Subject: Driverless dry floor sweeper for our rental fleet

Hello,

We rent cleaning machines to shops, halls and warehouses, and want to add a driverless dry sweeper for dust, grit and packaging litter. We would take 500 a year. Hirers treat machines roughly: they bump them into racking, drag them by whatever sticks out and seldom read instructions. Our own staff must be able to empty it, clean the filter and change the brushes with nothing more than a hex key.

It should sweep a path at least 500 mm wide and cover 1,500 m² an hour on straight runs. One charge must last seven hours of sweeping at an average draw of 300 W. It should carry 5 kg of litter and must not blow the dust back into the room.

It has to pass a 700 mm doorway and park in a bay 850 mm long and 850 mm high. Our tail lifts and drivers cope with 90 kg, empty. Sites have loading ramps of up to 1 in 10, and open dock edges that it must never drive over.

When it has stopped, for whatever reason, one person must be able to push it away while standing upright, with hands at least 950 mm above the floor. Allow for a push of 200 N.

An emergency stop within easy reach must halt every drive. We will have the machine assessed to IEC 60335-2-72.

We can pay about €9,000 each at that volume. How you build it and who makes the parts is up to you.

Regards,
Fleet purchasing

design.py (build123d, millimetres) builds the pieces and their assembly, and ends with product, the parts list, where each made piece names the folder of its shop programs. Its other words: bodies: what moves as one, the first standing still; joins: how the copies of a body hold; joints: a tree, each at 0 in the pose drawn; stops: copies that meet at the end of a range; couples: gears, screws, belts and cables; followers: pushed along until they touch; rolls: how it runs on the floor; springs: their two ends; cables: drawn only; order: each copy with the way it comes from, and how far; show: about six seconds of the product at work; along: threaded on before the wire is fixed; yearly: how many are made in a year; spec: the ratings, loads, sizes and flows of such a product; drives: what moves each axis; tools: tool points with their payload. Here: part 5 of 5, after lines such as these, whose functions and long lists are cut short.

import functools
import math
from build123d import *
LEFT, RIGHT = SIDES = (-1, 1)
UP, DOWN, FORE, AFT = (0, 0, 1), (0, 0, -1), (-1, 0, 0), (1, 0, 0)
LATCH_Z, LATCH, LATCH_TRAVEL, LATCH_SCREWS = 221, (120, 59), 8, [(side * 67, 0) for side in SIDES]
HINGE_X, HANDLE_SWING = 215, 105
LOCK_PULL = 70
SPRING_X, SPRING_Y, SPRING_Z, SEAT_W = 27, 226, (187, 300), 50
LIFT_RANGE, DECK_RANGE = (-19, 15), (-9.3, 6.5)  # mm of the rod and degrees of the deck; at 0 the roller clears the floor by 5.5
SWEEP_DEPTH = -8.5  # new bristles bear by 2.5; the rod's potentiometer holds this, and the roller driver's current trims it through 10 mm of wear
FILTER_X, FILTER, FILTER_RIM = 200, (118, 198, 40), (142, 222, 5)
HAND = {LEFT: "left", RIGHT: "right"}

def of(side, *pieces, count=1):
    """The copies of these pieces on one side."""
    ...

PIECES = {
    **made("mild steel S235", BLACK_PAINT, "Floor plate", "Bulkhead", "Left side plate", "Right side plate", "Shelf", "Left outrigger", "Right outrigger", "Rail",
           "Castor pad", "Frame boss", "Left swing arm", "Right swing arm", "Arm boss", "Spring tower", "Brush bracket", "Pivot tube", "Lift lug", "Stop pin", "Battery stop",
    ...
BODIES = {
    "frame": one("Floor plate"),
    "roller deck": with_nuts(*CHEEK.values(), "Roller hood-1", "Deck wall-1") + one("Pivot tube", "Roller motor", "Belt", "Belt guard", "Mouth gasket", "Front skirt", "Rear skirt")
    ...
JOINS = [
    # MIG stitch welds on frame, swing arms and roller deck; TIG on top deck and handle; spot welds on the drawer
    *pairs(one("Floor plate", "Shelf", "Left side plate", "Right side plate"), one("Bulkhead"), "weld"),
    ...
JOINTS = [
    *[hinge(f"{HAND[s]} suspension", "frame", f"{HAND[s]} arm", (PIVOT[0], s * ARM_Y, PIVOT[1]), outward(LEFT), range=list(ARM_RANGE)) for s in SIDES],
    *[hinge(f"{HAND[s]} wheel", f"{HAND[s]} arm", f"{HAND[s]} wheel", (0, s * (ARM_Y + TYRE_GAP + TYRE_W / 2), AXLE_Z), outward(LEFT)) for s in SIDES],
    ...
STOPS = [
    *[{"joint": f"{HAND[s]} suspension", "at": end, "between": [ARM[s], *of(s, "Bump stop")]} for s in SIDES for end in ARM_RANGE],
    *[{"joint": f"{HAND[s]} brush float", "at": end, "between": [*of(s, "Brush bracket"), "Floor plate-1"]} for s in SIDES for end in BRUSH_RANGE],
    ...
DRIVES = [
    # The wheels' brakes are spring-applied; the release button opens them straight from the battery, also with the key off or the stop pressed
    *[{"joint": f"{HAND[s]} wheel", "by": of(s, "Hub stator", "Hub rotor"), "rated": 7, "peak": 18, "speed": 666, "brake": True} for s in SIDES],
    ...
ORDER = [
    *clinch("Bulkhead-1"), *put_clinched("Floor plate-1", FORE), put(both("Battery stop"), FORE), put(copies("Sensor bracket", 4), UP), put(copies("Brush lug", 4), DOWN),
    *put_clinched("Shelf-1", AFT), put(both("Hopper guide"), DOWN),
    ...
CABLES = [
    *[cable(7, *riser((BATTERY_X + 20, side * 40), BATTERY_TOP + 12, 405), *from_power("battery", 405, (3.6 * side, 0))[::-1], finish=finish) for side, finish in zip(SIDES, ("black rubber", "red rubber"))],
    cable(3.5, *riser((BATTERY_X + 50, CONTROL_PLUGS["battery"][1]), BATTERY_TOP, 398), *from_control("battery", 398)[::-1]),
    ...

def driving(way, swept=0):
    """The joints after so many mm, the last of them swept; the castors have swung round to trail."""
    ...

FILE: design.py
product = {
    "name": "Autonomous dry floor sweeper",
    "yearly": 500,
    "pieces": PIECES,
    "bodies": BODIES,
    "joins": JOINS,
    "joints": JOINTS,
    "stops": STOPS,
    "drives": DRIVES,
    "couples": [{"follows": "roller rotor", "drive": "roller", "between": ["Motor pulley-1", "Roller pulley-1"], "belt": "Belt-1"}],
    "followers": [{"joint": "deck float", "between": ["Lift lug-1", "Lift sleeve-1"], "toward": -1}],
    "springs": [{"copy": of(s, "Spring")[0], "from": [f"{HAND[s]} arm", [SPRING_X, s * SPRING_Y, SPRING_Z[0]]], "to": ["frame", [SPRING_X, s * SPRING_Y, SPRING_Z[1]]]} for s in SIDES],
    "rolls": {"along": list(FORE), "wheels": [[f"{HAND[s]} wheel", *of(s, "Tyre")] for s in SIDES]},  # the castors roll too, on their own joints
    "tools": [{"on": "Hopper-1", "at": [FILTER_X, 0, 100], "payload_kg": 5}],
    "cables": CABLES,
    "order": ORDER,
    "show": [
        {"move": {"roller lift": LIFT_RANGE[1]}, "seconds": 0.5},
        {"move": {"roller lift": SWEEP_DEPTH, **driving(60)}, "seconds": 0.7},
        {"move": driving(600, 540), "seconds": 2.2, "steady": True},
        {"move": {"roller lift": 0, "handle lock": LOCK_PULL, "latch": LATCH_TRAVEL}, "seconds": 0.3},
        {"move": {"handle": HANDLE_SWING}, "seconds": 0.8},
        {"move": {"handle lock": 0, "hopper": 130}, "seconds": 0.8},
        {"move": {"handle lock": LOCK_PULL, "hopper": 0}, "seconds": 0.6},
        {"move": {"handle": 0, "latch": 0}, "seconds": 0.7},
        {"move": {"handle lock": 0}, "seconds": 0.2},
    ],
    "spec": {"grams": 70000, "volts": 25.6, "watts": 300, "run_hours": 7},  # mass is an estimate
}
